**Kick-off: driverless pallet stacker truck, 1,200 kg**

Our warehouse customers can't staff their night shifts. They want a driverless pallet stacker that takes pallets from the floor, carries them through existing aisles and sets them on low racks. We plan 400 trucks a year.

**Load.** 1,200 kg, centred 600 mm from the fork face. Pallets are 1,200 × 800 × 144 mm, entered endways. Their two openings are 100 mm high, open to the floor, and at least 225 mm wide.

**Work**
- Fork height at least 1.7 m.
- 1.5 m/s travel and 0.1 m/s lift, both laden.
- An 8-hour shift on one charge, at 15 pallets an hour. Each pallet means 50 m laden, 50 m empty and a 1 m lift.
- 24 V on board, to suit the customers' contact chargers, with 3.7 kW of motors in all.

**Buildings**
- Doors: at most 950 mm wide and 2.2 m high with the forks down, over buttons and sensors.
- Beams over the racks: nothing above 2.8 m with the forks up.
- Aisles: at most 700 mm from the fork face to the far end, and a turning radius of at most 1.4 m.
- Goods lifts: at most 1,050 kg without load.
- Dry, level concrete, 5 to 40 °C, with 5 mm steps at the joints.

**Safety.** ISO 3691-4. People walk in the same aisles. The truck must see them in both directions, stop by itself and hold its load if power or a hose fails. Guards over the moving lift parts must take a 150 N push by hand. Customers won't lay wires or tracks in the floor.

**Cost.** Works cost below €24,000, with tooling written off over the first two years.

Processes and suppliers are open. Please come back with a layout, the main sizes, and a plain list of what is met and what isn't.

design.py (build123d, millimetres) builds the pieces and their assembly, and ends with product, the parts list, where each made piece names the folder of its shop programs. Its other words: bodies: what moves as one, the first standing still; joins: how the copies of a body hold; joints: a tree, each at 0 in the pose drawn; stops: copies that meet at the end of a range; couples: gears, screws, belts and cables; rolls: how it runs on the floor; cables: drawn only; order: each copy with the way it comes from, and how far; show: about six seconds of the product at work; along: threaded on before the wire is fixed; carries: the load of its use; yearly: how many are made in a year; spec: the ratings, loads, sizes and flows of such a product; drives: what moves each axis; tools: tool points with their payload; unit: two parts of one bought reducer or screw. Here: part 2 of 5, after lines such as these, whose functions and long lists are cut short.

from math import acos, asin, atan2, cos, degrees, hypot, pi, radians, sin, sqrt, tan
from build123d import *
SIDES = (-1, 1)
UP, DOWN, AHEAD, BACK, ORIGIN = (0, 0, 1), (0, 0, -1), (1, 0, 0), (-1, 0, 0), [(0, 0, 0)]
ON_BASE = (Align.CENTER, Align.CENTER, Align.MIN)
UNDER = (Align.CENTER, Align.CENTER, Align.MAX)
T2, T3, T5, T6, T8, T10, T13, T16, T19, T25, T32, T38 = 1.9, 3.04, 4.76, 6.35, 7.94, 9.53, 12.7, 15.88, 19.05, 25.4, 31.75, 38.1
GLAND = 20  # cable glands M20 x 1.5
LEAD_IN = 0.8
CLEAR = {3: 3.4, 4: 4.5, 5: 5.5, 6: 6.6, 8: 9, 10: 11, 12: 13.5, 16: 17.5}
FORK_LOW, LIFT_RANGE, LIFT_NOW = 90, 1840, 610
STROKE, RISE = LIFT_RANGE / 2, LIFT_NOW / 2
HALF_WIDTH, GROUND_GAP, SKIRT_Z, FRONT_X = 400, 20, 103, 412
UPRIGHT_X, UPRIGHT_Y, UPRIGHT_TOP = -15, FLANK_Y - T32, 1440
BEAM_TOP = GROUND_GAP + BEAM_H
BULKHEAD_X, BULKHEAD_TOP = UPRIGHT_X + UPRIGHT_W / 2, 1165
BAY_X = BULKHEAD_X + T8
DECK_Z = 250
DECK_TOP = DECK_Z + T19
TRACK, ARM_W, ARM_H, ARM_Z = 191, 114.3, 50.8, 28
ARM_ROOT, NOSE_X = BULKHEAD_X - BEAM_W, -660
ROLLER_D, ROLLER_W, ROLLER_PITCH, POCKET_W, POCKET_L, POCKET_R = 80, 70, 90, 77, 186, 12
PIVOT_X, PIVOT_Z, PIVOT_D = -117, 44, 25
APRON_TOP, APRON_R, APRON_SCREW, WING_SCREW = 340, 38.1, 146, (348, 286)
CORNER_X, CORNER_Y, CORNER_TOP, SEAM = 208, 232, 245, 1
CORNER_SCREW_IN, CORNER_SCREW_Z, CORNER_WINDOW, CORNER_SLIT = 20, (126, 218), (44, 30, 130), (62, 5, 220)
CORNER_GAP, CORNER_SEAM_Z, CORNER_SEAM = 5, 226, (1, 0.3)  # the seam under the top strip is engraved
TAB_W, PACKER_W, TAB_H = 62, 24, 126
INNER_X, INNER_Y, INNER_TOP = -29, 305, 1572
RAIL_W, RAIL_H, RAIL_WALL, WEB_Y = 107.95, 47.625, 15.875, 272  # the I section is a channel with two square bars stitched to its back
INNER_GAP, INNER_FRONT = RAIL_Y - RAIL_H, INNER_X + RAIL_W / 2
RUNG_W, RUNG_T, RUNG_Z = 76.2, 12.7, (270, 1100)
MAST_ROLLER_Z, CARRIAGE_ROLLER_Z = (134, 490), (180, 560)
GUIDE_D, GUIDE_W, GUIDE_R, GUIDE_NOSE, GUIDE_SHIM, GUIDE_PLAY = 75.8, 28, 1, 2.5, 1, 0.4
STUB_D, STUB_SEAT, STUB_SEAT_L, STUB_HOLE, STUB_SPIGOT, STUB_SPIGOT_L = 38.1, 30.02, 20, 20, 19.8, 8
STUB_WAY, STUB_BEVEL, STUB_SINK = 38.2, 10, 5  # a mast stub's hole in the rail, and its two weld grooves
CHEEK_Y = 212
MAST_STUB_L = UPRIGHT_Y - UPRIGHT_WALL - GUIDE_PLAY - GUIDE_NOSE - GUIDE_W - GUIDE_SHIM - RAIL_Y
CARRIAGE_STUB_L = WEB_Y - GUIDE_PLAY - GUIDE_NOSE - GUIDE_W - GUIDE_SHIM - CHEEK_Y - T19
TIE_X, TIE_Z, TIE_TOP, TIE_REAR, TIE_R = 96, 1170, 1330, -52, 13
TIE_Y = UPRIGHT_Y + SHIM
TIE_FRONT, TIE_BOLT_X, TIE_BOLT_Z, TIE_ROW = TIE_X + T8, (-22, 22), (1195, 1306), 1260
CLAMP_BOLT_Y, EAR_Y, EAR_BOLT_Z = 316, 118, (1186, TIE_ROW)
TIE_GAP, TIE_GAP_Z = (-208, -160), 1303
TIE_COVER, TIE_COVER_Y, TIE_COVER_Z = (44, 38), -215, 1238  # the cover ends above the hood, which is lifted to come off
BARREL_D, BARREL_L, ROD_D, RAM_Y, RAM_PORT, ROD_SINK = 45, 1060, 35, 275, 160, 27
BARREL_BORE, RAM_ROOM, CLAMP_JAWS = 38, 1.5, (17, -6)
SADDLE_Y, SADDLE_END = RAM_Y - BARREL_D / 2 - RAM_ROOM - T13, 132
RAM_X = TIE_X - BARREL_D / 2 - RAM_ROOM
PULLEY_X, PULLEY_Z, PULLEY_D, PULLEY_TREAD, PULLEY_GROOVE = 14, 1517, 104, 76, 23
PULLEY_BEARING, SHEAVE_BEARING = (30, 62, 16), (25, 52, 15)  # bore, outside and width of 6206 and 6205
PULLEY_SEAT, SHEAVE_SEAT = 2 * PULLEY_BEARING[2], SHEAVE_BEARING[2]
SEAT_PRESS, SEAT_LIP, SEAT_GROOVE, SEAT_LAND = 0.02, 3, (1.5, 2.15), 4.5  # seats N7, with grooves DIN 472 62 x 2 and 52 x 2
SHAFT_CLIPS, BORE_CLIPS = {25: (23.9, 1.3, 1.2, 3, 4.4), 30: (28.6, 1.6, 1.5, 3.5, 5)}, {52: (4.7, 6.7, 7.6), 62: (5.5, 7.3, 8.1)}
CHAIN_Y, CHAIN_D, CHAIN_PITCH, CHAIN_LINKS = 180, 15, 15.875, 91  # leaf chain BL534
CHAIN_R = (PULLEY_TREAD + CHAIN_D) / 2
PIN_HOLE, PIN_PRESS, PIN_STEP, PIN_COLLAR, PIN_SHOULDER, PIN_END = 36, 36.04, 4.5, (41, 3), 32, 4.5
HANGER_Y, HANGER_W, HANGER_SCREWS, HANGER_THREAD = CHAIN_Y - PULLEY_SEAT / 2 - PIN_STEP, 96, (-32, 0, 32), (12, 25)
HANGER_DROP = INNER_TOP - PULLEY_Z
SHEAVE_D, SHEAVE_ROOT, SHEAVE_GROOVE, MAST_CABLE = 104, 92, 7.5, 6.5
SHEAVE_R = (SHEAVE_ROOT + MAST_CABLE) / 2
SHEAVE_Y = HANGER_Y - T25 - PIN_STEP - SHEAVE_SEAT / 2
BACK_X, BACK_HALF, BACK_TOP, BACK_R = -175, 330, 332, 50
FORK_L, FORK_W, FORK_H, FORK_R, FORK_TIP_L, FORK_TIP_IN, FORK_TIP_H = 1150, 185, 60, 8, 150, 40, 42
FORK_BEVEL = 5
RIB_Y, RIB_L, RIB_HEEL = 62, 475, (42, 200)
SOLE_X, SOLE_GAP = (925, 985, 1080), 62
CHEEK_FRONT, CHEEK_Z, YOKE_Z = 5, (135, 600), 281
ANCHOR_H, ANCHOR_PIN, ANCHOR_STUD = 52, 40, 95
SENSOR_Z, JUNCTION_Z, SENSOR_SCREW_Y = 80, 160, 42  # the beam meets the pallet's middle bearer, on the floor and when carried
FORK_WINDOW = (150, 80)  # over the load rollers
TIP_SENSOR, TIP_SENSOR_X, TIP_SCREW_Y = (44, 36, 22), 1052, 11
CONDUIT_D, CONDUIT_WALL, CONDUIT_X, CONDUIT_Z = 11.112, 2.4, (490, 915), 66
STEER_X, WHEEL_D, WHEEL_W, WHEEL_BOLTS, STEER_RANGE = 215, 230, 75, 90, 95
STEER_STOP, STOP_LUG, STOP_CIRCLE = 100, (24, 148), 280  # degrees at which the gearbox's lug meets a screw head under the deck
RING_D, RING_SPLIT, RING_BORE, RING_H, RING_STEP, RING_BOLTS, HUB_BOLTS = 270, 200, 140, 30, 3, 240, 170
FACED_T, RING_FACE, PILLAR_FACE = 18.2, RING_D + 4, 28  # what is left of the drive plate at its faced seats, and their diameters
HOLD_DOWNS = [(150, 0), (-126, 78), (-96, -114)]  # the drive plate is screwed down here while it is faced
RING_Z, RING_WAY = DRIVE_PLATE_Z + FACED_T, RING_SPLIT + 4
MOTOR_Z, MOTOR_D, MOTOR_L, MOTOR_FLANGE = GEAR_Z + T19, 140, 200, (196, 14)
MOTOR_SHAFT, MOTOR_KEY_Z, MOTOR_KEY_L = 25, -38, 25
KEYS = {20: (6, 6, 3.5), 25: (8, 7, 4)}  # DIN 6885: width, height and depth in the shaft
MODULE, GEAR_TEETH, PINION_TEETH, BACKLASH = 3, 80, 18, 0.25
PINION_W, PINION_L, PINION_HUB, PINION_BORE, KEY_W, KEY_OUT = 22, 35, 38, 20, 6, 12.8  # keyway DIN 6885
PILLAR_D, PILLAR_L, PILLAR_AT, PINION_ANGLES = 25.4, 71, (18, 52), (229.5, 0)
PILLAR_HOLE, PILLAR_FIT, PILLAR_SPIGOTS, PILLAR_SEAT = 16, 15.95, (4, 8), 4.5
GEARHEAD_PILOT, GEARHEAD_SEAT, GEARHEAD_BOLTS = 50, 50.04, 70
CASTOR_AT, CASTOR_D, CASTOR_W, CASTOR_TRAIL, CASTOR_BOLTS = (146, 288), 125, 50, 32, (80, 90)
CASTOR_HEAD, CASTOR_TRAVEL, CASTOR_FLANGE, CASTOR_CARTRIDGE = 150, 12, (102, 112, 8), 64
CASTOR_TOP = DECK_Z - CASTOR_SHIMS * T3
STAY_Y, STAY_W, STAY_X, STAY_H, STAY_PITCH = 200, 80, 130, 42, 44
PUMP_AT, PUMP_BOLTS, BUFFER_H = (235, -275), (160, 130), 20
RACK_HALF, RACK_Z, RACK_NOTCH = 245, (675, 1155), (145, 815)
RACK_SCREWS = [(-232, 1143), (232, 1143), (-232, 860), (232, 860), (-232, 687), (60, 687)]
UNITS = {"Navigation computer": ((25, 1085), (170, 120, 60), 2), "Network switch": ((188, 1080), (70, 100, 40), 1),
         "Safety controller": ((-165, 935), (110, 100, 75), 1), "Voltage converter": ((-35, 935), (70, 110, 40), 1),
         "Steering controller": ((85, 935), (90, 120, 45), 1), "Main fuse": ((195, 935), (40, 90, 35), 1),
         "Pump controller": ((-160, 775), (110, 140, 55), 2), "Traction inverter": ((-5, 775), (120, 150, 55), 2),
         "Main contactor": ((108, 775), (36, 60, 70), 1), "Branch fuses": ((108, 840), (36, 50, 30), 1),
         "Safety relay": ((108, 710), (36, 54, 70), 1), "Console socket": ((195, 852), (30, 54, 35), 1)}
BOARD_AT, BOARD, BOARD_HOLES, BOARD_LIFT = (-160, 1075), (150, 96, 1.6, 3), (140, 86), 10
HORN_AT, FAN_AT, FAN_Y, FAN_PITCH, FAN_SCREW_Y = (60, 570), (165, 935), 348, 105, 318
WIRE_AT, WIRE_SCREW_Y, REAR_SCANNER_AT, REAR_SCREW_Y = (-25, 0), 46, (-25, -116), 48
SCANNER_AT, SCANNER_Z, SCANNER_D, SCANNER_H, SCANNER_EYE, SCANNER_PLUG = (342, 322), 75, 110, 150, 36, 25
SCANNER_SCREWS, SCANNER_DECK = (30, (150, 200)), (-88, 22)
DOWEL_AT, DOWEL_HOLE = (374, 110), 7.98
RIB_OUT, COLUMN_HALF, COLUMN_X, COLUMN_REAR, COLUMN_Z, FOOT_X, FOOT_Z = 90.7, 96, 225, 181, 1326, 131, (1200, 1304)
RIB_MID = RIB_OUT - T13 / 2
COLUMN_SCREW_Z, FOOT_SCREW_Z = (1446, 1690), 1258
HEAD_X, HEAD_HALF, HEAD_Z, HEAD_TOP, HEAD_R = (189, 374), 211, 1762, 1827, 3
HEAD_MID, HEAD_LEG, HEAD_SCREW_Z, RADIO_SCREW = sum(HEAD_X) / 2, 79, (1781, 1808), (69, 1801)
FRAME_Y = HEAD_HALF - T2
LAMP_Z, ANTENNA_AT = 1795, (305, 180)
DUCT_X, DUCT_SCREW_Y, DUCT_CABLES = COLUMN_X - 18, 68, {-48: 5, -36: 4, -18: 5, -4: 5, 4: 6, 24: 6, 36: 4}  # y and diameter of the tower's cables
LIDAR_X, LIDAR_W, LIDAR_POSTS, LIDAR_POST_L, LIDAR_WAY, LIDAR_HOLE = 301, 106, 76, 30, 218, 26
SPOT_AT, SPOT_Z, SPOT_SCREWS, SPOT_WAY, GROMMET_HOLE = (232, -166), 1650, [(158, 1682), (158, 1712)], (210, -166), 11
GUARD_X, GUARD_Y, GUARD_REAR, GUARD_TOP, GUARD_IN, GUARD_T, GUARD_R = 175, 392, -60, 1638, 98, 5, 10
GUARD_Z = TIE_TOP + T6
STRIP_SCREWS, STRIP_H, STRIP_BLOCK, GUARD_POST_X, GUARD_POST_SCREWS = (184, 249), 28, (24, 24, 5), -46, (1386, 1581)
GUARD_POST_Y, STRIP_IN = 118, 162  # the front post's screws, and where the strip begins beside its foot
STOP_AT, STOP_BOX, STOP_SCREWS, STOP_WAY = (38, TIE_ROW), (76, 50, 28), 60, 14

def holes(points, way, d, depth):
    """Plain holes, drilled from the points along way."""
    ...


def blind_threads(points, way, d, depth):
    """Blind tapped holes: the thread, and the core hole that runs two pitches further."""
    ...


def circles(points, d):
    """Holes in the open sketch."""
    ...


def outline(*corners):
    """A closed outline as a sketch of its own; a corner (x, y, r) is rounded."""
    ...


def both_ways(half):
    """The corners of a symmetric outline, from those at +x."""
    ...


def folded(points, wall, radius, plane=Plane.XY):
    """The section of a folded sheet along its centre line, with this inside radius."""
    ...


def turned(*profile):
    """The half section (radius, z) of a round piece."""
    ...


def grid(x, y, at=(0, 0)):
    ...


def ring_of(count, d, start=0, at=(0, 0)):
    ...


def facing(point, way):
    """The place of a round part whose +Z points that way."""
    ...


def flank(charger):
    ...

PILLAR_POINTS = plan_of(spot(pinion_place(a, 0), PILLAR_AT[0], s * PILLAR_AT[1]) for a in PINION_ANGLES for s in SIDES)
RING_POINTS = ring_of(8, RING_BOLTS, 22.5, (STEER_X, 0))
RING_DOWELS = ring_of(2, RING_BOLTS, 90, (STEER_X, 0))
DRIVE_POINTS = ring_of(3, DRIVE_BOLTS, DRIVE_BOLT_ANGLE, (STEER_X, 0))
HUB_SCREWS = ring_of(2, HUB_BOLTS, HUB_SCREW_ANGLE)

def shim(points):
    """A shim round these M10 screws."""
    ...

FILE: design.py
def corner_guard(side):
    x, y = FRONT_X - T5 / 2, side * (HALF_WIDTH - T5 / 2)
    section = folded([(CORNER_X + SEAM, y), (x, y), (x, side * (CORNER_Y + SEAM))], T5, APRON_R, Plane.XY.offset(SKIRT_Z))
    seam = folded([(CORNER_X, side * HALF_WIDTH), (FRONT_X, side * HALF_WIDTH), (FRONT_X, side * CORNER_Y)], 2 * CORNER_SEAM[1], APRON_R + T5 - CORNER_SEAM[1], Plane.XY.offset(CORNER_SEAM_Z))
    with BuildPart() as part:
        extrude(section, CORNER_TOP - SEAM - SKIRT_Z, dir=UP)
        with Locations((CORNER_X + SEAM, y, CORNER_SEAM_Z), (x, side * (CORNER_Y + SEAM), CORNER_SEAM_Z)):  # both edges stand back under the top strip
            Box(2 * CORNER_GAP, 2 * CORNER_GAP, CORNER_TOP, align=UNDER, mode=Mode.SUBTRACT)
        extrude(seam, CORNER_SEAM[0], dir=UP, mode=Mode.SUBTRACT)
        for length, high, z in (CORNER_WINDOW, CORNER_SLIT):  # window for the scanner's display, and the slit above it
            spread = degrees(length / (APRON_R + T5))
            with Locations(Pos(FRONT_X - T5 - APRON_R, side * (HALF_WIDTH - T5 - APRON_R), z - high / 2) * Rot(0, 0, side * 45 - spread / 2)):
                Cylinder(2 * APRON_R, high, arc_size=spread, align=None, mode=Mode.SUBTRACT)
    return part.part


def make_left_corner_guard():
    return corner_guard(-1)


def make_right_corner_guard():
    return corner_guard(1)


def make_corner_tab():
    with BuildPart() as part:
        with BuildSketch():
            RectangleRounded(TAB_W, TAB_H, 4)
            circles([(TAB_W / 2 - PACKER_W - SEAM - CORNER_SCREW_IN, z - sum(CORNER_SCREW_Z) / 2) for z in CORNER_SCREW_Z], 8)
        extrude(amount=T10)
    return part.part


def make_corner_packer():
    with BuildPart() as part:
        with BuildSketch():
            RectangleRounded(PACKER_W - 6, TAB_H - 12, 3)
        extrude(amount=T8)
    return part.part


def make_scanner_bracket():
    back = -SCANNER_D / 2
    section = folded([(SCANNER_DECK[0] - 14, DECK_Z - T5 / 2), (back - T5 / 2, DECK_Z - T5 / 2), (back - T5 / 2, SCANNER_SCREWS[1][0] - 14)], T5, 5, Plane.XZ)
    with BuildPart() as part:
        extrude(section, SCANNER_SCREWS[0] + 12, both=True)
        holes([(SCANNER_DECK[0], s * SCANNER_DECK[1], DECK_Z) for s in SIDES], DOWN, CLEAR[8], T5)
        holes([(back, s * SCANNER_SCREWS[0], z) for s in SIDES for z in SCANNER_SCREWS[1]], BACK, CLEAR[5], T5)
    return part.part


# ================================================================ mast
def make_mast_tie():
    x, y = TIE_X + T8 / 2, TIE_Y + T8 / 2
    section = folded([(TIE_REAR, -y), (x, -y), (x, y), (TIE_REAR, y)], T8, TIE_R - 3, Plane.XY.offset(TIE_Z))
    with BuildPart() as part:
        extrude(section, TIE_TOP - TIE_Z, dir=UP)
        with BuildSketch(Plane.YZ.offset(TIE_X)):
            with Locations((sum(TIE_GAP) / 2, TIE_TOP)):
                RectangleRounded(TIE_GAP[1] - TIE_GAP[0], 2 * (TIE_TOP - TIE_GAP_Z), 5)
        extrude(amount=T8, mode=Mode.SUBTRACT)
        holes([(TIE_X, s * CLAMP_BOLT_Y, TIE_ROW) for s in SIDES], AHEAD, CLEAR[10], T8)
        holes([(TIE_X, s * EAR_Y, z) for s in SIDES for z in EAR_BOLT_Z], AHEAD, 8, T8)
        for side in SIDES:
            holes([(UPRIGHT_X + px, side * TIE_Y, z) for px in TIE_BOLT_X for z in TIE_BOLT_Z], (0, side, 0), CLEAR[10], T8)
            holes([(STOP_AT[0] + s * STOP_SCREWS / 2, side * TIE_Y, STOP_AT[1]) for s in SIDES], (0, side, 0), 4, T8)
            holes([(STOP_AT[0] + STOP_WAY, side * TIE_Y, STOP_AT[1])], (0, side, 0), 11, T8)
    return part.part


def make_tie_cover():
    x, y = TIE_COVER[0] - T2 / 2, (TIE_COVER[1] - T2) / 2
    section = folded([(0, -y), (x, -y), (x, y), (0, y)], T2, 2)
    with BuildPart() as part:
        extrude(section, TIE_GAP_Z - TIE_COVER_Z, dir=UP)
    return part.part


def make_tie_shim():
    return shim([(UPRIGHT_X + x, z) for x in TIE_BOLT_X for z in TIE_BOLT_Z])


def make_cylinder_saddle():
    """Holds a chain's fixed end and the carriage cable."""
    rear = BULKHEAD_X - 6
    plan = outline((TIE_X, SADDLE_END), (TIE_X, SADDLE_Y), (rear, SADDLE_Y), (rear, SHEAVE_Y - 22, 10), (TIE_X - 10, SHEAVE_Y - 22, 10), (TIE_X - 10, SADDLE_END - 10))
    with BuildPart() as part:
        with BuildSketch():
            add(plan)
            circles([(PULLEY_X + CHAIN_R, CHAIN_Y)], CLEAR[16])
            circles([(PULLEY_X + SHEAVE_R, SHEAVE_Y)], GLAND)
        extrude(amount=T19)
    return part.part


def make_saddle_rib():
    """Ends the saddle beside the cylinder, and spreads the chain's moment over the tie's whole height: a rated pallet swings the tie by 115 MPa."""
    rear = BULKHEAD_X - 6
    plan = outline((TIE_X, TIE_Z), (TIE_X, TIE_TOP), (RAM_X, TIE_TOP, 8), (rear, TIE_ROW + T19, 8), (rear, TIE_ROW - T19, 8), (RAM_X, TIE_Z, 8))
    with BuildPart() as part:
        extrude(plan, T13, dir=UP)
    return part.part


def make_cylinder_clamp():
    """Holds the cylinder against tie and rib. With it unscrewed, the cylinder moves outward and lifts out past the top tie."""
    rear, end, (front, back) = BULKHEAD_X + 2, CLAMP_BOLT_Y + 16, (RAM_Y + y for y in CLAMP_JAWS)
    plan = outline((TIE_X, end), (TIE_X, front), (RAM_X, front), (RAM_X, back), (rear, back, 3), (rear, end, 10))
    with BuildPart() as part:
        with BuildSketch():
            add(plan)
            circles([(RAM_X, RAM_Y)], BARREL_D + 2 * RAM_ROOM)
        extrude(amount=T19)
        blind_threads([(TIE_X, CLAMP_BOLT_Y, T19 / 2)], BACK, 10, 20)
    return part.part


def inner_rail(side):
    """One rolled channel, so that no seam runs between the carriage rollers' tracks; its back is at y = 0."""
    with BuildPart() as part:
        with BuildSketch():
            Rectangle(RAIL_W, RAIL_H, align=(Align.CENTER, Align.MIN))
            with Locations((0, RAIL_WALL)):
                Rectangle(RAIL_W - 2 * RAIL_WALL, RAIL_H, align=(Align.CENTER, Align.MIN), mode=Mode.SUBTRACT)
        extrude(amount=INNER_TOP - BEAM_TOP)
        with Locations(*[facing((side * (INNER_X - UPRIGHT_X), 0, z - BEAM_TOP), (0, -1, 0)) for z in MAST_ROLLER_Z]):
            CounterSinkHole(STUB_WAY / 2, STUB_WAY / 2 + STUB_SINK, RAIL_WALL, counter_sink_angle=90)
    return part.part


def make_left_inner_rail():
    return inner_rail(-1)


def make_right_inner_rail():
    return inner_rail(1)


def make_rail_bar():
    with BuildPart() as part:
        with BuildSketch():
            Rectangle(RAIL_WALL, RAIL_WALL)
        extrude(amount=INNER_TOP - BEAM_TOP)
    return part.part


def make_inner_rung():
    with BuildPart() as part:
        with BuildSketch():
            Rectangle(RUNG_W, RUNG_T)
        extrude(amount=INNER_GAP, both=True)
    return part.part


HANGER_POINTS = [(PULLEY_X + x, s * (HANGER_Y - T25 / 2)) for s in SIDES for x in HANGER_SCREWS]


def make_top_tie():
    rear = INNER_X - RAIL_W / 2
    half = [(rear, INNER_Y, 6), (RAM_X + 6, INNER_Y, 15), (RAM_X + 38, RAM_Y - 2, 15), (RAM_X + 38, RAM_Y - 50, 15), (PULLEY_X + 56, HANGER_Y - 34, 20), (INNER_FRONT + 8, HANGER_Y - 54, 20)]
    plan = outline(*half, *[(x, -y, r) for x, y, r in half[::-1]])
    with BuildPart() as part:
        extrude(plan, T38, dir=UP)
        with Locations(*[(RAM_X, s * RAM_Y, T38) for s in SIDES], *on_top(HANGER_POINTS, T38)):
            CounterSinkHole(CLEAR[12] / 2, ROD_SINK / 2, counter_sink_angle=90)
    return part.part


def hanger_blank(stock):
    """The hanger with this much left on its milled seat; the origin is on the pin's axis."""
    plan = outline(*both_ways([(34, -34, 26), (HANGER_W / 2, HANGER_DROP - 8), (HANGER_W / 2, HANGER_DROP + stock)]))
    with BuildPart() as part:
        extrude(plan, T25, dir=UP)
    return part.part


def make_pulley_hanger():
    """Screwed under the top tie, with its pin and pulley on it."""
    blank = hanger_blank(0)
    with BuildPart() as part:
        add(blank)
        holes(ORIGIN, UP, PIN_HOLE, T25)
        blind_threads([(x, HANGER_DROP, T25 / 2) for x in HANGER_SCREWS], (0, -1, 0), *HANGER_THREAD)
    return part.part


def journal(d, length):
    """Radius and distance from the shoulder along a journal of the pulley pin, with its circlip groove."""
    (groove, width), r = SHAFT_CLIPS[d][:2], d / 2
    return [(r, 0), (r, length), (groove / 2, length), (groove / 2, length + width), (r, length + width), (r, length + PIN_END - 1), (r - 1, length + PIN_END)]


def pin_profile():
    """Radius and z along the pulley pin; z = 0 is the collar that stops on the hanger, +z points outward."""
    (collar, thick), seat = PIN_COLLAR, T25 + PIN_STEP
    return [*[(r, -PIN_STEP - z) for r, z in journal(SHEAVE_BEARING[0], SHEAVE_SEAT)[::-1]], (PIN_SHOULDER / 2, -PIN_STEP), (PIN_SHOULDER / 2, -thick), (collar / 2, -thick), (collar / 2, 0),
            (PIN_PRESS / 2, 0), (PIN_PRESS / 2, seat - 1), (PIN_PRESS / 2 - 0.2, seat), *[(r, seat + z) for r, z in journal(PULLEY_BEARING[0], PULLEY_SEAT)]]


def make_pulley_pin():
    profile = pin_profile()
    section = turned((0, profile[0][1]), *profile, (0, profile[-1][1]))
    with BuildPart() as part:
        revolve(section, Axis.Z)
    return part.part


def flanged_wheel(d, root, groove, bearing, seat):
    """Its bearings stand on z = 0, between a lip and a bore circlip, and the groove lies midway over them."""
    (deep, wide), r, bore, lip = SEAT_GROOVE, d / 2, (bearing - SEAT_PRESS) / 2, bearing / 2 - SEAT_LIP
    low, high, top = (seat - groove) / 2, (seat + groove) / 2, seat + wide + SEAT_LAND
    section = turned((lip, -SEAT_LIP), (r - 0.5, -SEAT_LIP), (r, 0.5 - SEAT_LIP), (r, low), (root / 2, low), (root / 2, high), (r, high), (r, top - 0.5), (r - 0.5, top), (bore + 0.5, top),
                     (bore, top - 0.5), (bore, seat + wide), (bearing / 2 + deep, seat + wide), (bearing / 2 + deep, seat), (bore, seat), (bore, 0), (lip, 0))
    with BuildPart() as part:
        revolve(section, Axis.Z)
    return part.part


def make_chain_pulley():
    return flanged_wheel(PULLEY_D, PULLEY_TREAD, PULLEY_GROOVE, PULLEY_BEARING[1], PULLEY_SEAT)


def make_cable_sheave():
    return flanged_wheel(SHEAVE_D, SHEAVE_ROOT, SHEAVE_GROOVE, SHEAVE_BEARING[1], SHEAVE_SEAT)


# radius and z of a stub's welded end: bevelled through the rail's web, or a spigot in the cheek
MAST_STUB_ROOT = [(STUB_D / 2 - STUB_BEVEL, -RAIL_WALL), (STUB_D / 2, STUB_BEVEL - RAIL_WALL)]
CARRIAGE_STUB_ROOT = [(STUB_SPIGOT / 2 - 0.5, -STUB_SPIGOT_L), (STUB_SPIGOT / 2, 0.5 - STUB_SPIGOT_L), (STUB_SPIGOT / 2, 0), (STUB_D / 2, 0)]


def stub_seat(collar):
    seat, end = STUB_SEAT / 2, collar + STUB_SEAT_L
    return [(STUB_D / 2, collar), (seat, collar), (seat, end - 1), (seat - 1, end)]


def stub(root, collar):
    section = turned((0, root[0][1]), *root, *stub_seat(collar), (0, collar + STUB_SEAT_L))
    with BuildPart() as part:
        revolve(section, Axis.Z)
    return part.part


def make_mast_stub():
    """Passes the rail's web at its full diameter and is welded right through; the inner face is ground flush for the carriage's thrust roller."""
    return stub(MAST_STUB_ROOT, MAST_STUB_L)


def make_carriage_stub():
    """Its roller stands 24 off the cheek, and a fillet of 8 runs round its collar."""
    return stub(CARRIAGE_STUB_ROOT, CARRIAGE_STUB_L)


# ================================================================ carriage
def make_carriage_plate():
    low, roof, gap = FORK_LOW - FORK_H, FORK_LOW - T6, RIB_Y + T16 + 0.5
    way = [(TRACK - gap, CONDUIT_Z - 8), (TRACK - gap - 7, CONDUIT_Z - 8, 3), (TRACK - gap - 7, CONDUIT_Z + 8, 3), (TRACK - gap, CONDUIT_Z + 8)]  # for the tip sensor's lead
    half = [(TRACK - gap, low), *way, (TRACK - gap, roof), (TRACK + gap, roof), (TRACK + gap, low), (BACK_HALF, low, 10), (BACK_HALF, 126), (BACK_HALF - 22, 126, 9), (BACK_HALF - 22, 150, 9),
            (BACK_HALF, 150), (BACK_HALF, BACK_TOP, BACK_R)]
    plan = outline(*both_ways(half))
    with BuildPart() as part:
        with BuildSketch():
            add(plan)
            circles([(0, SENSOR_Z)], 50)
        extrude(amount=T32)
        blind_threads([(s * SENSOR_SCREW_Y, z, T32) for s in SIDES for z in (SENSOR_Z, JUNCTION_Z)], DOWN, 5, 10)
    return part.part


def fork_blank():
    """A shell fork, folded from one plate: origin at the heel, on its top face."""
    flat, knee, relief = FORK_W / 2 - FORK_R - T6, FORK_L - FORK_TIP_L, 12
    top = outline(*[(x, s * y) for s in SIDES for x, y in [(0, flat), (-knee + relief, flat), (-knee + relief, flat - 8), (-knee, flat - 8), (-knee, flat), (-FORK_L, flat - FORK_TIP_IN)][::s]])
    walls = []
    for s in SIDES:
        for a, b, high in (((0, flat), (-knee + relief, flat), FORK_H), ((-knee, flat), (-FORK_L, flat - FORK_TIP_IN), FORK_TIP_H)):
            start, end = (Vector(p[0], s * p[1]) for p in (a, b)[::-s])
            run = end - start
            plane = Plane(start, x_dir=Vector(0, 0, 1).cross(run.normalized()), z_dir=run)
            walls.append((folded([(-1, -T6 / 2), (FORK_R + T6 / 2, -T6 / 2), (FORK_R + T6 / 2, -high)], T6, FORK_R, plane), run))
    with BuildPart() as part:
        extrude(top, T6, dir=DOWN)
        for section, run in walls:
            extrude(section, run.length, dir=run.normalized())
        with BuildSketch(Plane((NOSE_X + PIVOT_X - BACK_X, 0, 0))):
            RectangleRounded(*FORK_WINDOW, 15)
        extrude(amount=-T6, mode=Mode.SUBTRACT)
    return part.part


def make_fork():
    """Its heel is bevelled from outside, for a weld right through to the carriage plate; the ribs back the root."""
    blank = fork_blank()
    with BuildPart() as part:
        add(blank)
        heel = part.edges().group_by(Axis.X)[-1]
        outside = heel.filter_by(lambda edge: edge.center().Z > 1 - T6 or abs(edge.center().Y) > FORK_W / 2 - 1)
        chamfer(outside, FORK_BEVEL)
    return part.part


def make_fork_sole():
    """Closes the fork's tip into a box across the bend relief; its two legs pass the wheel housing."""
    rear, throat, front = SOLE_X
    inside, slope = FORK_W / 2 - T6, FORK_TIP_IN / FORK_TIP_L
    knee = FORK_L - FORK_TIP_L + FORK_R * (hypot(1, slope) - 1) / slope
    half = [(-throat, SOLE_GAP, 8), (-rear, SOLE_GAP, 5), (-rear, inside), (-knee, inside), (-front, inside - slope * (front - knee))]
    plan = outline(*half, *[(c[0], -c[1], *c[2:]) for c in half[::-1]])
    with BuildPart() as part:
        extrude(plan, T6, dir=UP)
        holes([(-TIP_SENSOR_X, s * TIP_SCREW_Y, 0) for s in SIDES], UP, CLEAR[4], T6)
    return part.part


def make_fork_conduit():
    with BuildPart() as part:
        Cylinder(CONDUIT_D / 2, CONDUIT_X[1] - CONDUIT_X[0], align=ON_BASE)
        Hole(CONDUIT_D / 2 - CONDUIT_WALL)
    return part.part


def make_fork_rib():
    low, roof, heel = FORK_LOW - FORK_H, FORK_LOW - T6, BACK_X + T32
    plan = outline((heel + RIB_HEEL[0], low, 20), (heel + RIB_HEEL[0], roof + 20), (heel + 16, RIB_HEEL[1]), (heel, RIB_HEEL[1]), (heel, roof), (BACK_X - RIB_L, roof),
                   (BACK_X - RIB_L, roof - 24), (BACK_X - RIB_L + 90, low))
    with BuildPart() as part:
        extrude(plan, T16, dir=UP)
    return part.part


def make_carriage_cheek():
    """Its foot is the carriage's lower stop, on the base beam."""
    rear = BACK_X + T32
    plan = outline((rear, CHEEK_Z[0]), (ARM_ROOT + 10, BEAM_TOP, 20), (CHEEK_FRONT, BEAM_TOP, 10), (CHEEK_FRONT, CHEEK_Z[1], 20), (INNER_X - 40, CHEEK_Z[1], 20), (rear, BACK_TOP + 40, 40))
    with BuildPart() as part:
        with BuildSketch():
            add(plan)
            circles([(INNER_X, z) for z in CARRIAGE_ROLLER_Z], STUB_HOLE)
        extrude(amount=T19)
    return part.part


def make_carriage_yoke():
    with BuildPart() as part:
        with BuildSketch():
            with Locations((BACK_X + T32, 0)):
                Rectangle(CHEEK_FRONT - BACK_X - T32, 2 * CHEEK_Y, align=(Align.MIN, Align.CENTER))
            circles([(PULLEY_X - CHAIN_R, s * CHAIN_Y) for s in SIDES], CLEAR[16])
            circles([(PULLEY_X - SHEAVE_R, -SHEAVE_Y)], GLAND)
            circles([WIRE_AT], 6)
        extrude(amount=T19)
    return part.part


# ================================================================ steering
def involute_gear(teeth):
    """The outline of a spur gear with a tooth on +X: 20 degree involute, 2.25 modules deep."""
    pitch = MODULE * teeth / 2
    base, root, tip = pitch * cos(radians(20)), pitch - 1.25 * MODULE, pitch + MODULE

    def flank(r, turn, s):
        roll = acos(min(base / r, 1))
        angle = turn + s * ((pi * MODULE / 2 - BACKLASH) / (2 * pitch) + tan(radians(20)) - radians(20) - tan(roll) + roll)
        return r * cos(angle), r * sin(angle)

    low, step = max(base, root), 2 * pi / teeth
    with BuildLine() as tooth:
        for s in SIDES:
            Spline(*[flank(low + (tip - low) * f, 0, s) for f in (0, 0.15, 0.4, 0.7, 1)])
            if low > root:
                Line(flank(root, 0, s), flank(low, 0, s))
        RadiusArc(flank(tip, 0, -1), flank(tip, 0, 1), -tip)
        RadiusArc(flank(root, 0, 1), flank(root, step, -1), -root)
    return Face(Wire([edge.rotate(Axis.Z, degrees(k * step)) for k in range(teeth) for edge in tooth.edges()]))


def gear_blank():
    with BuildPart() as part:
        with BuildSketch():
            Circle(MODULE * (GEAR_TEETH / 2 + 1))
            circles([(0, 0)], RING_BORE)
            circles(ring_of(6, HUB_BOLTS), CLEAR[10])
            circles(HUB_SCREWS, CLEAR[8])
        extrude(amount=T19)
    return part.part


def make_steering_gear():
    teeth = involute_gear(GEAR_TEETH)
    with BuildPart() as part:
        extrude(teeth, T19, dir=UP)
        holes([(0, 0, 0)], UP, RING_BORE, T19)
        holes([(x, y, 0) for x, y in ring_of(6, HUB_BOLTS)], UP, CLEAR[10], T19)
        holes([(x, y, 0) for x, y in HUB_SCREWS], UP, CLEAR[8], T19)
    return part.part


def make_steering_pinion():
    teeth = involute_gear(PINION_TEETH)
    with BuildPart() as part:
        extrude(teeth, PINION_W, dir=UP)
        Cylinder(PINION_HUB / 2, PINION_L, align=ON_BASE)
        with Locations((0, 0, PINION_L)):
            CounterSinkHole(PINION_BORE / 2, PINION_BORE / 2 + LEAD_IN, counter_sink_angle=90)
        with BuildSketch():
            Circle(PINION_BORE / 2)
            Rectangle(KEY_OUT, KEY_W, align=(Align.MIN, Align.CENTER))
        extrude(amount=PINION_L, mode=Mode.SUBTRACT)
        holes([(-PINION_HUB / 2, 0, (PINION_W + PINION_L) / 2)], AHEAD, 6, PINION_HUB / 2)
    return part.part


def drive_plate_blank():
    plan = Pos(STEER_X, 0) * outline((181, -68, 12), (181, 68, 12), (134, 86, 10), (134, 114, 15), (60, 141, 40), (-58, 141, 40), (-163, 68, 15), (-163, -100, 15), (-73, -179, 15),
                                     (40, -168, 15), (120, -92, 30))
    with BuildPart() as part:
        with BuildSketch():
            add(plan)
            circles([(STEER_X, 0)], RING_WAY)
            circles(DRIVE_POINTS, CLEAR[12])
            circles([(STEER_X + x, y) for x, y in HOLD_DOWNS], CLEAR[6])
            circles(RING_POINTS + PILLAR_POINTS, 10)
            circles(RING_DOWELS, DOWEL_HOLE)
        extrude(amount=T19)
    return part.part


def make_drive_plate():
    """The slewing ring's faced seat. It lies on three spherical washers, so the welded deck can't bend it, and it sets the pillars to the ring."""
    blank = drive_plate_blank()
    with BuildPart() as part:
        add(blank)
        holes([(STEER_X, 0, FACED_T)], UP, RING_FACE, T19)
        holes(on_top(PILLAR_POINTS, FACED_T), UP, PILLAR_FACE, T19)
        holes(on_top(PILLAR_POINTS, FACED_T), DOWN, PILLAR_HOLE, PILLAR_SEAT)
    return part.part


def make_pinion_plate():
    x, y = PILLAR_AT
    plan = outline((-41, -41, 10), (x - 16, -y - 15, 8), (x + 15, -y - 15, 12), (x + 22, -30, 20), (x + 22, 30, 20), (x + 15, y + 15, 12), (x - 16, y + 15, 8), (-41, 41, 10))
    with BuildPart() as part:
        with BuildSketch():
            add(plan)
            circles([(0, 0)], GEARHEAD_SEAT)
            circles(ring_of(4, GEARHEAD_BOLTS, 45), CLEAR[6])
            circles([(x, s * y) for s in SIDES], PILLAR_HOLE)
        extrude(amount=T10)
    return part.part


def pillar_end(spigot):
    """Radius and distance from the end of a pillar, whose spigots set the pinion plate to the drive plate."""
    fit, r = PILLAR_FIT / 2, PILLAR_D / 2
    return [(fit - 0.5, 0), (fit, 0.5), (fit, spigot), (r - 0.5, spigot), (r, spigot + 0.5)]


def make_pillar():
    (low, high), bore = PILLAR_SPIGOTS, CLEAR[10] / 2
    section = turned((bore, -low), *[(r, z - low) for r, z in pillar_end(low)], *[(r, PILLAR_L + high - z) for r, z in pillar_end(high)[::-1]], (bore, PILLAR_L + high))
    with BuildPart() as part:
        revolve(section, Axis.Z)
    return part.part


# ================================================================ electrical bay
def unit_screws(name):
    """The screws of a unit on the electronics plate, from its middle."""
    _, (w, h, _), count = UNITS[name]
    return [(s * (w / 2 + 8), v) for s in SIDES for v in ((0,) if count == 1 else (12 - h / 2, h / 2 - 12))]


UNIT_POINTS = [(UNITS[name][0][0] + u, UNITS[name][0][1] + v) for name in UNITS for u, v in unit_screws(name)]


def make_electronics_plate():
    plan = outline((-RACK_HALF, RACK_Z[0], 8), (RACK_NOTCH[0], RACK_Z[0], 8), (*RACK_NOTCH, 8), (RACK_HALF, RACK_NOTCH[1], 8), (RACK_HALF, RACK_Z[1], 8), (-RACK_HALF, RACK_Z[1], 8))
    with BuildPart() as part:
        with BuildSketch():
            add(plan)
            circles(RACK_SCREWS, CLEAR[6])
            circles(UNIT_POINTS, 5)
            circles(grid(*BOARD_HOLES, BOARD_AT), 3)
        extrude(amount=T6)
    return part.part


def make_bay_roof():
    """Keeps chain oil and dirt off the controllers; the carriage cable passes its notch."""
    with BuildPart() as part:
        with BuildSketch() as sketch:
            with Locations((BAY_X, 0)):
                Rectangle(TIE_X - 2 - BAY_X, 2 * RACK_HALF, align=(Align.MIN, Align.CENTER))
            fillet(sketch.vertices().group_by(Axis.X)[-1], 8)
            with Locations((TIE_X, -SHEAVE_Y)):
                SlotOverall(2 * (TIE_X - BAY_X - 10), 20, mode=Mode.SUBTRACT)
        extrude(amount=T5)
    return part.part


def make_relay_board():
    with BuildPart() as part:
        with BuildSketch():
            RectangleRounded(*BOARD[:2], BOARD[3])
            circles(grid(*BOARD_HOLES), 3.2)
        extrude(amount=BOARD[2])
    return part.part


def make_battery_stay():
    section = folded([(T5 / 2, STAY_H + 14), (T5 / 2, T5 / 2), (STAY_X - BAY_X + 14, T5 / 2)], T5, 5, Plane.XZ)
    with BuildPart() as part:
        extrude(section, STAY_W / 2, both=True)
        holes([(0, s * STAY_PITCH / 2, STAY_H) for s in SIDES], AHEAD, CLEAR[8], T5)
        holes([(STAY_X - BAY_X, s * STAY_PITCH / 2, 0) for s in SIDES], UP, CLEAR[8], T5)
    return part.part


def make_fan_bracket():
    wall, reach = -FAN_Y + T3 / 2, FAN_AT[0] - BAY_X
    section = folded([(T3 / 2, 12 - FAN_SCREW_Y), (T3 / 2, wall), (reach + 66, wall)], T3, T3)
    with BuildPart() as part:
        extrude(section, 66, both=True)
        holes([(0, -FAN_SCREW_Y, s * 45) for s in SIDES], AHEAD, CLEAR[6], T3)
        holes([(reach, -FAN_Y, 0)], (0, 1, 0), 115, T3)
        holes([(x, -FAN_Y, z) for x, z in grid(FAN_PITCH, FAN_PITCH, (reach, 0))], (0, 1, 0), CLEAR[4], T3)
    return part.part

# ================================================================ sensor tower and mast guard
def make_tower_rib():
    foot, front, top = FOOT_X - T2, COLUMN_X - T2, HEAD_Z - T5
    plan = outline((TIE_FRONT, TIE_Z + 2), (foot, TIE_Z + 2), (foot, FOOT_Z[1] + 2), (front, COLUMN_Z + 2), (front, top), (135, top), (135, 1665, 15), (50, 1665, 10), (50, TIE_TOP + 8, 10), (TIE_FRONT, TIE_TOP + 8))
    with BuildPart() as part:
        with BuildSketch():
            add(plan)
            for z, length in ((1512, 140), (1378, 50), (1626, 44)):
                with Locations((82, z), (136, z)):
                    SlotOverall(length, 32, rotation=90, mode=Mode.SUBTRACT)
            circles(SPOT_SCREWS, 6)
        extrude(amount=T13)
        blind_threads([(front, z, T13 / 2) for z in COLUMN_SCREW_Z] + [(foot, FOOT_SCREW_Z, T13 / 2)], BACK, 5, 10)
    return part.part


def make_tower_ear():
    plan = outline((RIB_OUT, TIE_Z + 2), (EAR_Y + 16, TIE_Z + 2, 8), (EAR_Y + 16, TIE_ROW + 18, 8), (RIB_OUT, TIE_ROW + 18))
    with BuildPart() as part:
        with BuildSketch():
            add(plan)
            circles([(EAR_Y, z) for z in EAR_BOLT_Z], CLEAR[8])
        extrude(amount=T8)
    return part.part


def make_column_cover():
    x, y = COLUMN_X - T2 / 2, COLUMN_HALF - T2 / 2
    section = folded([(COLUMN_REAR, -y), (x, -y), (x, y), (COLUMN_REAR, y)], T2, 2, Plane.XY.offset(COLUMN_Z))
    with BuildPart() as part:
        extrude(section, HEAD_Z - T5 - 6 - COLUMN_Z, dir=UP)
        holes([(COLUMN_X, s * RIB_MID, z) for s in SIDES for z in COLUMN_SCREW_Z], BACK, CLEAR[5], T2)
    return part.part


def make_foot_cover():
    x = FOOT_X - T2 / 2
    section = folded([(x, FOOT_Z[0]), (x, FOOT_Z[1]), (COLUMN_X - 3, COLUMN_Z - 2)], T2, 2, Plane.XZ)
    with BuildPart() as part:
        extrude(section, COLUMN_HALF, both=True)
        holes([(FOOT_X, s * RIB_MID, FOOT_SCREW_Z) for s in SIDES], BACK, CLEAR[5], T2)
    return part.part


FLOOR_SCREWS = grid(2 * HEAD_LEG, 2 * FRAME_Y - T10, (HEAD_MID, 0))


def make_head_floor():
    half = [(128, RIB_OUT + 8, 6), (HEAD_X[0], RIB_OUT + 8, 6), (HEAD_X[0], HEAD_HALF, 2), (HEAD_X[1], HEAD_HALF, 2)]
    plan = outline(*half, *[(x, -y, r) for x, y, r in half[::-1]])
    with BuildPart() as part:
        with BuildSketch():
            add(plan)
            circles(FLOOR_SCREWS, CLEAR[5])
            with Locations((DUCT_X, 0)):
                SlotOverall(116, 20, rotation=90, mode=Mode.SUBTRACT)
            circles([(DUCT_X, s * DUCT_SCREW_Y) for s in SIDES], 4)
            circles([SPOT_WAY], GROMMET_HOLE)
        extrude(amount=T5)
    return part.part


def make_head_shell():
    rear, front, top = HEAD_X[0] + T3 / 2, HEAD_X[1] - T3 / 2, HEAD_TOP - T3 / 2
    section = folded([(rear, HEAD_Z), (rear, top), (front, top), (front, HEAD_Z)], T3, HEAD_R, Plane.XZ)
    with BuildPart() as part:
        extrude(section, FRAME_Y, both=True)
        holes([(*p, HEAD_TOP) for p in grid(LIDAR_POSTS, LIDAR_POSTS, (LIDAR_X, 0))], DOWN, CLEAR[6], T3)
        holes([(ANTENNA_AT[0], s * ANTENNA_AT[1], HEAD_TOP) for s in SIDES], DOWN, 16.3, T3)
        holes([(LIDAR_WAY, 0, HEAD_TOP)], DOWN, LIDAR_HOLE, T3)
        holes([(HEAD_X[1], s * RADIO_SCREW[0], RADIO_SCREW[1]) for s in SIDES], BACK, CLEAR[5], T3)
    return part.part


END_SCREWS = [(s * HEAD_LEG, z) for s in SIDES for z in HEAD_SCREW_Z]


def make_head_frame():
    half, top = (HEAD_X[1] - HEAD_X[0]) / 2 - T3, HEAD_TOP - T3
    plan = outline(*both_ways([(half - 21, top - 11, 5), (half - 21, HEAD_Z), (half, HEAD_Z), (half, top, HEAD_R + 1)]))
    with BuildPart() as part:
        with BuildSketch():
            add(plan)
            circles(END_SCREWS, 4)
        extrude(amount=T10)
        blind_threads([(s * HEAD_LEG, HEAD_Z, T10 / 2) for s in SIDES], (0, 1, 0), 5, 10)
    return part.part


def make_head_end():
    half = (HEAD_X[1] - HEAD_X[0]) / 2
    plan = outline(*both_ways([(half, HEAD_Z), (half, HEAD_TOP, HEAD_R + T3)]))
    with BuildPart() as part:
        with BuildSketch():
            add(plan)
            circles(END_SCREWS, CLEAR[4])
            circles([(0, LAMP_Z)], 16.3)
            with Locations(*[(s * x, LAMP_Z - 2) for s in SIDES for x in (42, 51, 60)]):
                SlotOverall(36, 5, rotation=90, mode=Mode.SUBTRACT)
        extrude(amount=T2)
    return part.part


def make_lidar_base():
    plan = outline((LIDAR_WAY - 24 - LIDAR_X, -42, 6), (-60, -42), (-60, -60, 12), (64, -60, 12), (64, 60, 12), (-60, 60, 12), (-60, 42), (LIDAR_WAY - 24 - LIDAR_X, 42, 6))
    with BuildPart() as part:
        with BuildSketch():
            add(plan)
            circles(grid(LIDAR_POSTS, LIDAR_POSTS), CLEAR[6])
            circles([(LIDAR_WAY - LIDAR_X, 0)], LIDAR_HOLE)
        extrude(amount=T6)
    return part.part


def make_lidar_plate():
    with BuildPart() as part:
        with BuildSketch():
            RectangleRounded(LIDAR_W, LIDAR_W + 14, 14)
            circles(grid(LIDAR_POSTS, LIDAR_POSTS), CLEAR[6])
        extrude(amount=T6)
    return part.part


def make_plug_hood():
    section = folded([(-34, 0), (-34, 62), (34, 62), (34, 0)], T3, T3, Plane.YZ)
    with BuildPart() as part:
        extrude(section, 22, both=True)
    return part.part


def make_spot_bracket():
    y, z = -RIB_OUT - T6 / 2, SPOT_Z - T6 / 2
    section = folded([(y, SPOT_SCREWS[1][1] + 12), (y, z), (SPOT_AT[1] - 20, z)], T6, 9, Plane.YZ.offset(SPOT_SCREWS[0][0] - 18))
    arm = outline((SPOT_SCREWS[0][0] + 18, SPOT_AT[1] - 20), (SPOT_AT[0] + 20, SPOT_AT[1] - 20, 12), (SPOT_AT[0] + 20, SPOT_AT[1] + 20, 12), (SPOT_SCREWS[0][0] + 18, SPOT_AT[1] + 40))
    with BuildPart() as part:
        extrude(section, 36, dir=AHEAD)
        extrude(Pos(0, 0, SPOT_Z) * arm, T6, dir=DOWN)
        holes([(x, -RIB_OUT, pz) for x, pz in SPOT_SCREWS], (0, -1, 0), CLEAR[6], T6)
        holes([(*SPOT_AT, SPOT_Z)], DOWN, CLEAR[8], T6)
    return part.part


def make_guard_shelf():
    front, outer = GUARD_X + GUARD_T + T5, GUARD_Y + GUARD_T + T10
    seat = GUARD_X + GUARD_T + T10  # under the front post
    plan = outline((TIE_X + 4, GUARD_IN), (seat, GUARD_IN, 4), (seat, STRIP_IN), (front, STRIP_IN), (front, outer, 16), (GUARD_REAR - 2, outer, 4), (GUARD_REAR - 2, UPRIGHT_Y + 4, 4), (TIE_X + 4, UPRIGHT_Y + 4, 14))
    with BuildPart() as part:
        extrude(plan, T6, dir=UP)
    return part.part


def make_guard_strip():
    with BuildPart() as part:
        with BuildSketch():
            with Locations((STRIP_IN, GUARD_Z)):
                Rectangle(GUARD_Y - 14 - STRIP_IN, STRIP_H, align=Align.MIN)
            circles([(y, GUARD_Z + STRIP_H / 2 + 2) for y in STRIP_SCREWS], CLEAR[6])
        extrude(amount=T5)
    return part.part


def make_guard_post():
    """One holds the pane's rear edge and one its front edge, whose corner would give to a push by hand."""
    rear = GUARD_POST_X - 14
    plan = outline((rear, GUARD_Z), (rear + 56, GUARD_Z), (rear + 56, GUARD_Z + 88, 8), (rear + 30, GUARD_Z + 88, 5), (rear + 30, GUARD_TOP, 4), (rear, GUARD_TOP, 4))
    with BuildPart() as part:
        with BuildSketch():
            add(plan)
            circles([(GUARD_POST_X, z) for z in GUARD_POST_SCREWS], CLEAR[6])
        extrude(amount=T10)
    return part.part


def guard_pane(side):
    x, y = GUARD_X + GUARD_T / 2, side * (GUARD_Y + GUARD_T / 2)
    section = folded([(x, side * GUARD_IN), (x, y), (GUARD_REAR, y)], GUARD_T, GUARD_R, Plane.XY.offset(GUARD_Z + 4))
    with BuildPart() as part:
        extrude(section, GUARD_TOP - GUARD_Z - 4, dir=UP)
        holes([(GUARD_X, side * py, GUARD_Z + STRIP_H / 2 + 2) for py in STRIP_SCREWS], AHEAD, 8, GUARD_T)
        holes([(GUARD_POST_X, side * GUARD_Y, z) for z in GUARD_POST_SCREWS], (0, side, 0), 8, GUARD_T)
        holes([(GUARD_X, side * GUARD_POST_Y, z) for z in GUARD_POST_SCREWS], AHEAD, 8, GUARD_T)
    return part.part


def make_left_guard_pane():
    return guard_pane(-1)


def make_right_guard_pane():
    return guard_pane(1)


# ================================================================ standard parts
CAP_HEADS = {3: (5.5, 2.5), 4: (7, 3), 5: (8.5, 4), 6: (10, 5), 8: (13, 6), 10: (16, 8), 12: (18, 10)}  # head, key
BUTTON_HEADS = {4: (7.6, 2.5), 5: (9.5, 3), 6: (10.5, 4), 8: (14, 5), 10: (17.5, 6)}


def screw(d, length, head, key, top):
    section = turned((0, -length), (d / 2 - 0.5, -length), (d / 2, 0.5 - length), *head, (0, top))
    with BuildPart() as part:
        revolve(section, Axis.Z)
        with BuildSketch(Plane.XY.offset(top)):
            RegularPolygon(key / 2, 6, major_radius=False)
        extrude(amount=-0.4 * d, mode=Mode.SUBTRACT)
    return part.part


def make_screw(standard, d, length):
    if standard == "ISO4762":
        head, key = CAP_HEADS[d]
        return screw(d, length, [(d / 2, 0), (head / 2, 0), (head / 2, 0.9 * d), (head / 2 - 0.1 * d, d)], key, d)
    if standard == "ISO7380":
        head, key = BUTTON_HEADS[d]
        return screw(d, length, [(d / 2, 0), (head / 2, 0), (head / 2, 0.09 * d), (0.43 * head, 0.3 * d), (0.6 * key + 0.2, 0.55 * d)], key, 0.55 * d)
    if standard == "ISO10642":
        return screw(d, length, [(d / 2, -0.62 * d), (1.12 * d, 0)], 2 * d / 3, 0)
    return screw(d, length, [(d / 2, 0)], d / 2, 0)


def make_nut(d, flats, high, collar=0):
    with BuildPart() as part:
        with BuildSketch():
            RegularPolygon(flats / 2, 6, major_radius=False)
        extrude(amount=high)
        if collar:
            Cylinder(0.46 * flats, high + collar, align=ON_BASE)
        Hole(d / 2)
    return part.part


def make_ring(bore, outside, width):
    """A washer, shim or bearing ring."""
    with BuildPart() as part:
        Cylinder(outside / 2, width, align=ON_BASE)
        Hole(bore / 2)
    return part.part


def make_dowel():
    with BuildPart() as part:
        Cylinder(4, 30, align=ON_BASE)
        chamfer(part.edges().filter_by(GeomType.CIRCLE), 0.8)
    return part.part


def make_shaft_circlip(shaft):
    groove, _, thick, width, lug = SHAFT_CLIPS[shaft]
    inner = groove / 2
    with BuildPart() as part:
        with BuildSketch():
            with Locations((0, 0.2 * width)):
                Circle(inner + 0.8 * width)
            with Locations((-4.1, -0.6 * inner), (4.1, -0.6 * inner)):
                Rectangle(4, inner + lug, align=(Align.CENTER, Align.MAX))
            Circle(inner + lug, mode=Mode.INTERSECT)
            Circle(inner, mode=Mode.SUBTRACT)
            Rectangle(4.2, 2 * inner, align=(Align.CENTER, Align.MAX), mode=Mode.SUBTRACT)
            circles([(s * 4.1, -sqrt((inner + lug - 2) ** 2 - 4.1**2)) for s in SIDES], 2)
        extrude(amount=thick)
    return part.part


def make_bore_circlip(bore):
    (width, lug, gap), outer = BORE_CLIPS[bore], bore / 2 + SEAT_GROOVE[0]
    with BuildPart() as part:
        with BuildSketch():
            Circle(outer)
            with Locations((0, -0.2 * width)):
                Circle(outer - 0.8 * width, mode=Mode.SUBTRACT)
            with Locations((0, -outer)):
                Rectangle(gap + 10, 2 * lug)
            Circle(outer, mode=Mode.INTERSECT)
            Rectangle(gap, 2 * outer, align=(Align.CENTER, Align.MAX), mode=Mode.SUBTRACT)
            circles([(s * (gap / 2 + 2.5), lug - 2.5 - outer) for s in SIDES], 2.5)
        extrude(amount=2)
    return part.part


def make_key(length, shaft=PINION_BORE):
    width, high, sunk = KEYS[shaft]
    with BuildPart() as part:
        with Locations((shaft / 2 - sunk, 0)):
            Box(high, width, length, align=(Align.MIN, Align.CENTER, Align.MIN))
    return part.part


def make_standoff(d, flats, length, stud):
    """A hexagon standoff on z = 0, its stud pointing down."""
    with BuildPart() as part:
        with BuildSketch():
            RegularPolygon(flats / 2, 6, major_radius=False)
        extrude(amount=length)
        Cylinder(d / 2, stud, align=UNDER)
        holes([(0, 0, length)], DOWN, d, 2.2 * d)
    return part.part


def stack(*steps):
    """Round steps (diameter, from z, to z) in the open part."""
    for d, low, high in steps:
        with Locations((0, 0, low)):
            Cylinder(d / 2, high - low, align=ON_BASE)


def lead_in(part, *ends):
    """Chamfers the lowest (0) or highest (-1) rim of the open part."""
    chamfer([part.faces().sort_by(Axis.Z)[end].outer_wire().edge() for end in ends], LEAD_IN)


def block(size, radius, at=(0, 0, 0)):
    """A box with rounded upright edges, standing on at, in the open part."""
    with BuildSketch(Plane(at)) as plan:
        RectangleRounded(size[0], size[1], radius)
    extrude(plan.sketch, size[2], dir=UP)


def on_top(points, z):
    return [(x, y, z) for x, y in points]


def keyway(low, high, shaft=PINION_BORE):
    """The slot for a key, in a shaft or in its hub."""
    width, key, sunk = KEYS[shaft]
    with Locations((shaft / 2 - sunk, 0, low)):
        Box(key + 0.3, width, high - low, align=(Align.MIN, Align.CENTER, Align.MIN), mode=Mode.SUBTRACT)


# ================================================================ bought units: wheels, mast and hydraulics
def make_load_roller():
    half = ROLLER_W / 2
    seat = 46.98 / 2  # for 6204
    end = [(20, half - 13), (seat, half - 13), (seat, half - LEAD_IN), (seat + LEAD_IN, half), (ROLLER_D / 2, half, 3)]
    section = turned(*end, *[(r, -z, *more) for r, z, *more in end[::-1]])
    with BuildPart() as part:
        revolve(section, Axis.Z)
    return part.part


def make_castor_housing():
    """Flange and spring cartridge; the origin is on the floor under the swivel axis."""
    low, flange = CASTOR_HEAD + CASTOR_TRAVEL, CASTOR_TOP - CASTOR_FLANGE[2]
    with BuildPart() as part:
        block(CASTOR_FLANGE, 8, (0, 0, flange))
        stack((CASTOR_CARTRIDGE, low + 12, flange), (76, low, low + 14))
        holes([(0, 0, low)], UP, 30.1, 60)
        holes(on_top(grid(*CASTOR_BOLTS), flange), UP, CLEAR[8], CASTOR_FLANGE[2])
    return part.part


def make_castor_fork():
    axle, leg = (-CASTOR_TRAIL, CASTOR_D / 2), CASTOR_W / 2 + 1.5
    side = Plane.XZ * outline((38, CASTOR_HEAD), (-44, CASTOR_HEAD), (axle[0] - 22, axle[1] - 22, 14), (axle[0] + 20, axle[1] - 22, 14), (38, CASTOR_HEAD - 24))
    with BuildPart() as part:
        extrude(side, leg + 6, both=True)
        Box(200, 2 * leg, CASTOR_HEAD - 12, align=ON_BASE, mode=Mode.SUBTRACT)
        stack((30, CASTOR_HEAD - 1, CASTOR_HEAD + 58))
        with Locations(facing((axle[0], 0, axle[1]), (0, 1, 0))):
            Cylinder(10, 2 * leg + 18)
    return part.part


def make_castor_wheel():
    half, r = CASTOR_W / 2, CASTOR_D / 2
    section = turned((10.05, -half - 1.3), (22, -half - 1.3), (24, -8), (r - 20, -8), (r - 18, -half), (r, -half, 4), (r, half, 4), (r - 18, half), (r - 20, 8), (24, 8), (22, half + 1.3), (10.05, half + 1.3))
    with BuildPart() as part:
        revolve(section, Axis.Z)
    return part.part


def make_guide_roller():
    """A combined bearing: the ring runs on the channel's flanges, the small roller in its face on the web."""
    section = turned((15, 0), (GUIDE_D / 2, 0, GUIDE_R), (GUIDE_D / 2, GUIDE_W, GUIDE_R), (7, GUIDE_W), (6, GUIDE_W + GUIDE_NOSE), (0, GUIDE_W + GUIDE_NOSE), (0, STUB_SEAT_L + 1), (15, STUB_SEAT_L + 1))
    with BuildPart() as part:
        revolve(section, Axis.Z)
    return part.part


RAM_FLOOR, PISTON_L = 28, 20


def make_cylinder_barrel():
    with BuildPart() as part:
        stack((BARREL_D, 0, BARREL_L))
        with Locations(facing((0, 0, RAM_PORT), (0, 1, 0))):
            Cylinder(11, BARREL_D / 2 + 24, align=ON_BASE)  # burst valve, G3/8
        holes([(0, 0, RAM_FLOOR - 3)], UP, BARREL_BORE, STROKE + PISTON_L + 3)
        holes([(0, 0, BARREL_L)], DOWN, ROD_D + 0.1, 200)
        holes([(0, 0, 0)], UP, 12, 19)
    return part.part


def make_cylinder_rod():
    top = INNER_TOP - DECK_TOP
    with BuildPart() as part:
        stack((BARREL_BORE - 0.1, RAM_FLOOR, RAM_FLOOR + PISTON_L), (ROD_D, RAM_FLOOR, top))
        lead_in(part, -1)
        holes([(0, 0, top)], DOWN, 12, 26)
    return part.part


def make_chain_anchor():
    with BuildPart() as part:
        block((26, 24, ANCHOR_H), 3)
        stack((16, -ANCHOR_STUD, 0))
        with Locations(facing((0, 0, ANCHOR_PIN), (0, 1, 0))):
            Cylinder(3, 30)
    return part.part


TANK, MANIFOLD, PUMP_MOTOR = (132, 118, 210), (110, 110, 70), (114, 200)
MANIFOLD_Z = 6 + TANK[2]
PUMP_MOTOR_Z = MANIFOLD_Z + MANIFOLD[2]
PORT_X, PORT_Y, PORT_Z = (-34, 0), 62, MANIFOLD_Z + 35


def make_hydraulic_power_pack():
    top = PUMP_MOTOR_Z + PUMP_MOTOR[1]
    with BuildPart() as part:
        stack((PUMP_MOTOR[0], PUMP_MOTOR_Z, top))
        fillet(part.edges().sort_by(Axis.Z)[-1], 10)
        block(MANIFOLD, 5, (0, 0, MANIFOLD_Z))
        block(TANK, 24, (0, 0, 6))
        block((PUMP_BOLTS[0] + 26, PUMP_BOLTS[1] + 26, 6), 12)
        with Locations(*[facing((x, 0, PORT_Z), (0, 1, 0)) for x in PORT_X]):  # two ports, G3/8
            Cylinder(11, PORT_Y, align=ON_BASE)
        with Locations(facing((0, -22, PORT_Z), AHEAD)):  # lowering valve
            Cylinder(19, MANIFOLD[0] / 2 + 48, align=ON_BASE)
        with Locations(facing((0, 26, PORT_Z), AHEAD)):  # relief valve
            Cylinder(11, MANIFOLD[0] / 2 + 28, align=ON_BASE)
        with Locations((0, -22, top), (0, 22, top)):  # motor terminals
            Cylinder(9, 16, align=ON_BASE)
        holes(on_top(grid(*PUMP_BOLTS), 0), UP, CLEAR[8], 6)
    return part.part


def make_pump_buffer():
    with BuildPart() as part:
        stack((30, 0, BUFFER_H), (8, -18, BUFFER_H + 18))
    return part.part


# ================================================================ bought units: drive (origin on the floor, under the steering axis)
GEARBOX_TOP, GEARBOX_LEG, AXLE_Z, COUNTER_Y = RING_Z + RING_STEP, (40, 108), WHEEL_D / 2, 54
INPUT_SHAFT = [(27, 244, 262), (52, 262, 272), (44, 272, MOTOR_Z - 12)]
COUNTERSHAFT = [(17, AXLE_Z + 52, 244), (80, 244, 260)]
WHEEL_SHAFT = [(60, 27, 94), (136, 63, 73)]


def room_for(steps):
    for d, low, high in steps:
        with Locations((0, 0, low - 0.1)):
            Cylinder(d / 2 + 0.05, high - low + 0.2, align=ON_BASE, mode=Mode.SUBTRACT)


def make_gearbox_housing():
    low = WHEEL_D + 8
    side = Plane.XZ * outline((-80, AXLE_Z - 80, 78), (80, AXLE_Z - 80, 78), (80, AXLE_Z + 40), (52, low + 8), (-52, low + 8), (-80, AXLE_Z + 40))
    with BuildPart() as part:
        extrude(Pos(0, GEARBOX_LEG[0]) * side, GEARBOX_LEG[1] - GEARBOX_LEG[0], dir=(0, 1, 0))
        stack((RING_SPLIT - 4, low, GEARBOX_TOP), (RING_BORE - 0.1, GEARBOX_TOP, MOTOR_Z - 1))
        lead_in(part, -1)
        with Locations((0, RING_BORE / 2, DECK_Z - 3)):  # lug for the steering stops
            Box(STOP_LUG[0], STOP_LUG[1] - RING_BORE / 2, 14, align=(Align.CENTER, Align.MIN, Align.MAX))
        holes([(0, 0, MOTOR_Z)], DOWN, 100, 12)
        holes(on_top(HUB_SCREWS, GEARBOX_TOP), DOWN, 8, 16)
        holes(on_top(ring_of(6, HUB_BOLTS), GEARBOX_TOP), DOWN, 10, 18)
        room_for(INPUT_SHAFT)
        holes([(0, 0, sum(COUNTERSHAFT[1][1:]) / 2)], (0, 1, 0), 14, COUNTER_Y)  # where the helical gears mesh
        with Locations((0, COUNTER_Y)):
            room_for(COUNTERSHAFT)
        with Locations(facing((0, 0, AXLE_Z), (0, 1, 0))):
            room_for(WHEEL_SHAFT)
    return part.part


def make_gearbox_input():
    with BuildPart() as part:
        stack(*INPUT_SHAFT)
        holes([(0, 0, MOTOR_Z - 12)], DOWN, MOTOR_SHAFT, 30)
        keyway(MOTOR_Z + MOTOR_KEY_Z - 2, MOTOR_Z, MOTOR_SHAFT)
    return part.part


def make_gearbox_countershaft():
    with BuildPart() as part:
        stack(*COUNTERSHAFT)
    return part.part


def make_gearbox_output():
    """The wheel shaft along z, from the wheel's middle plane."""
    with BuildPart() as part:
        stack((50, -4, 10), (118, 10, 27), *WHEEL_SHAFT)
        lead_in(part, 0)
        holes(on_top(ring_of(5, WHEEL_BOLTS), 10), UP, 10, 17)
    return part.part


def make_wheel_hub():
    half = WHEEL_W / 2
    section = turned((25.03, -5), (76, -5, 6), (80, -half), (92, -half), (92, half), (80, half), (76, 10, 6), (25.03, 10))
    with BuildPart() as part:
        revolve(section, Axis.Z)
        holes(on_top(ring_of(5, WHEEL_BOLTS), -5), UP, CLEAR[10], 15)
    return part.part
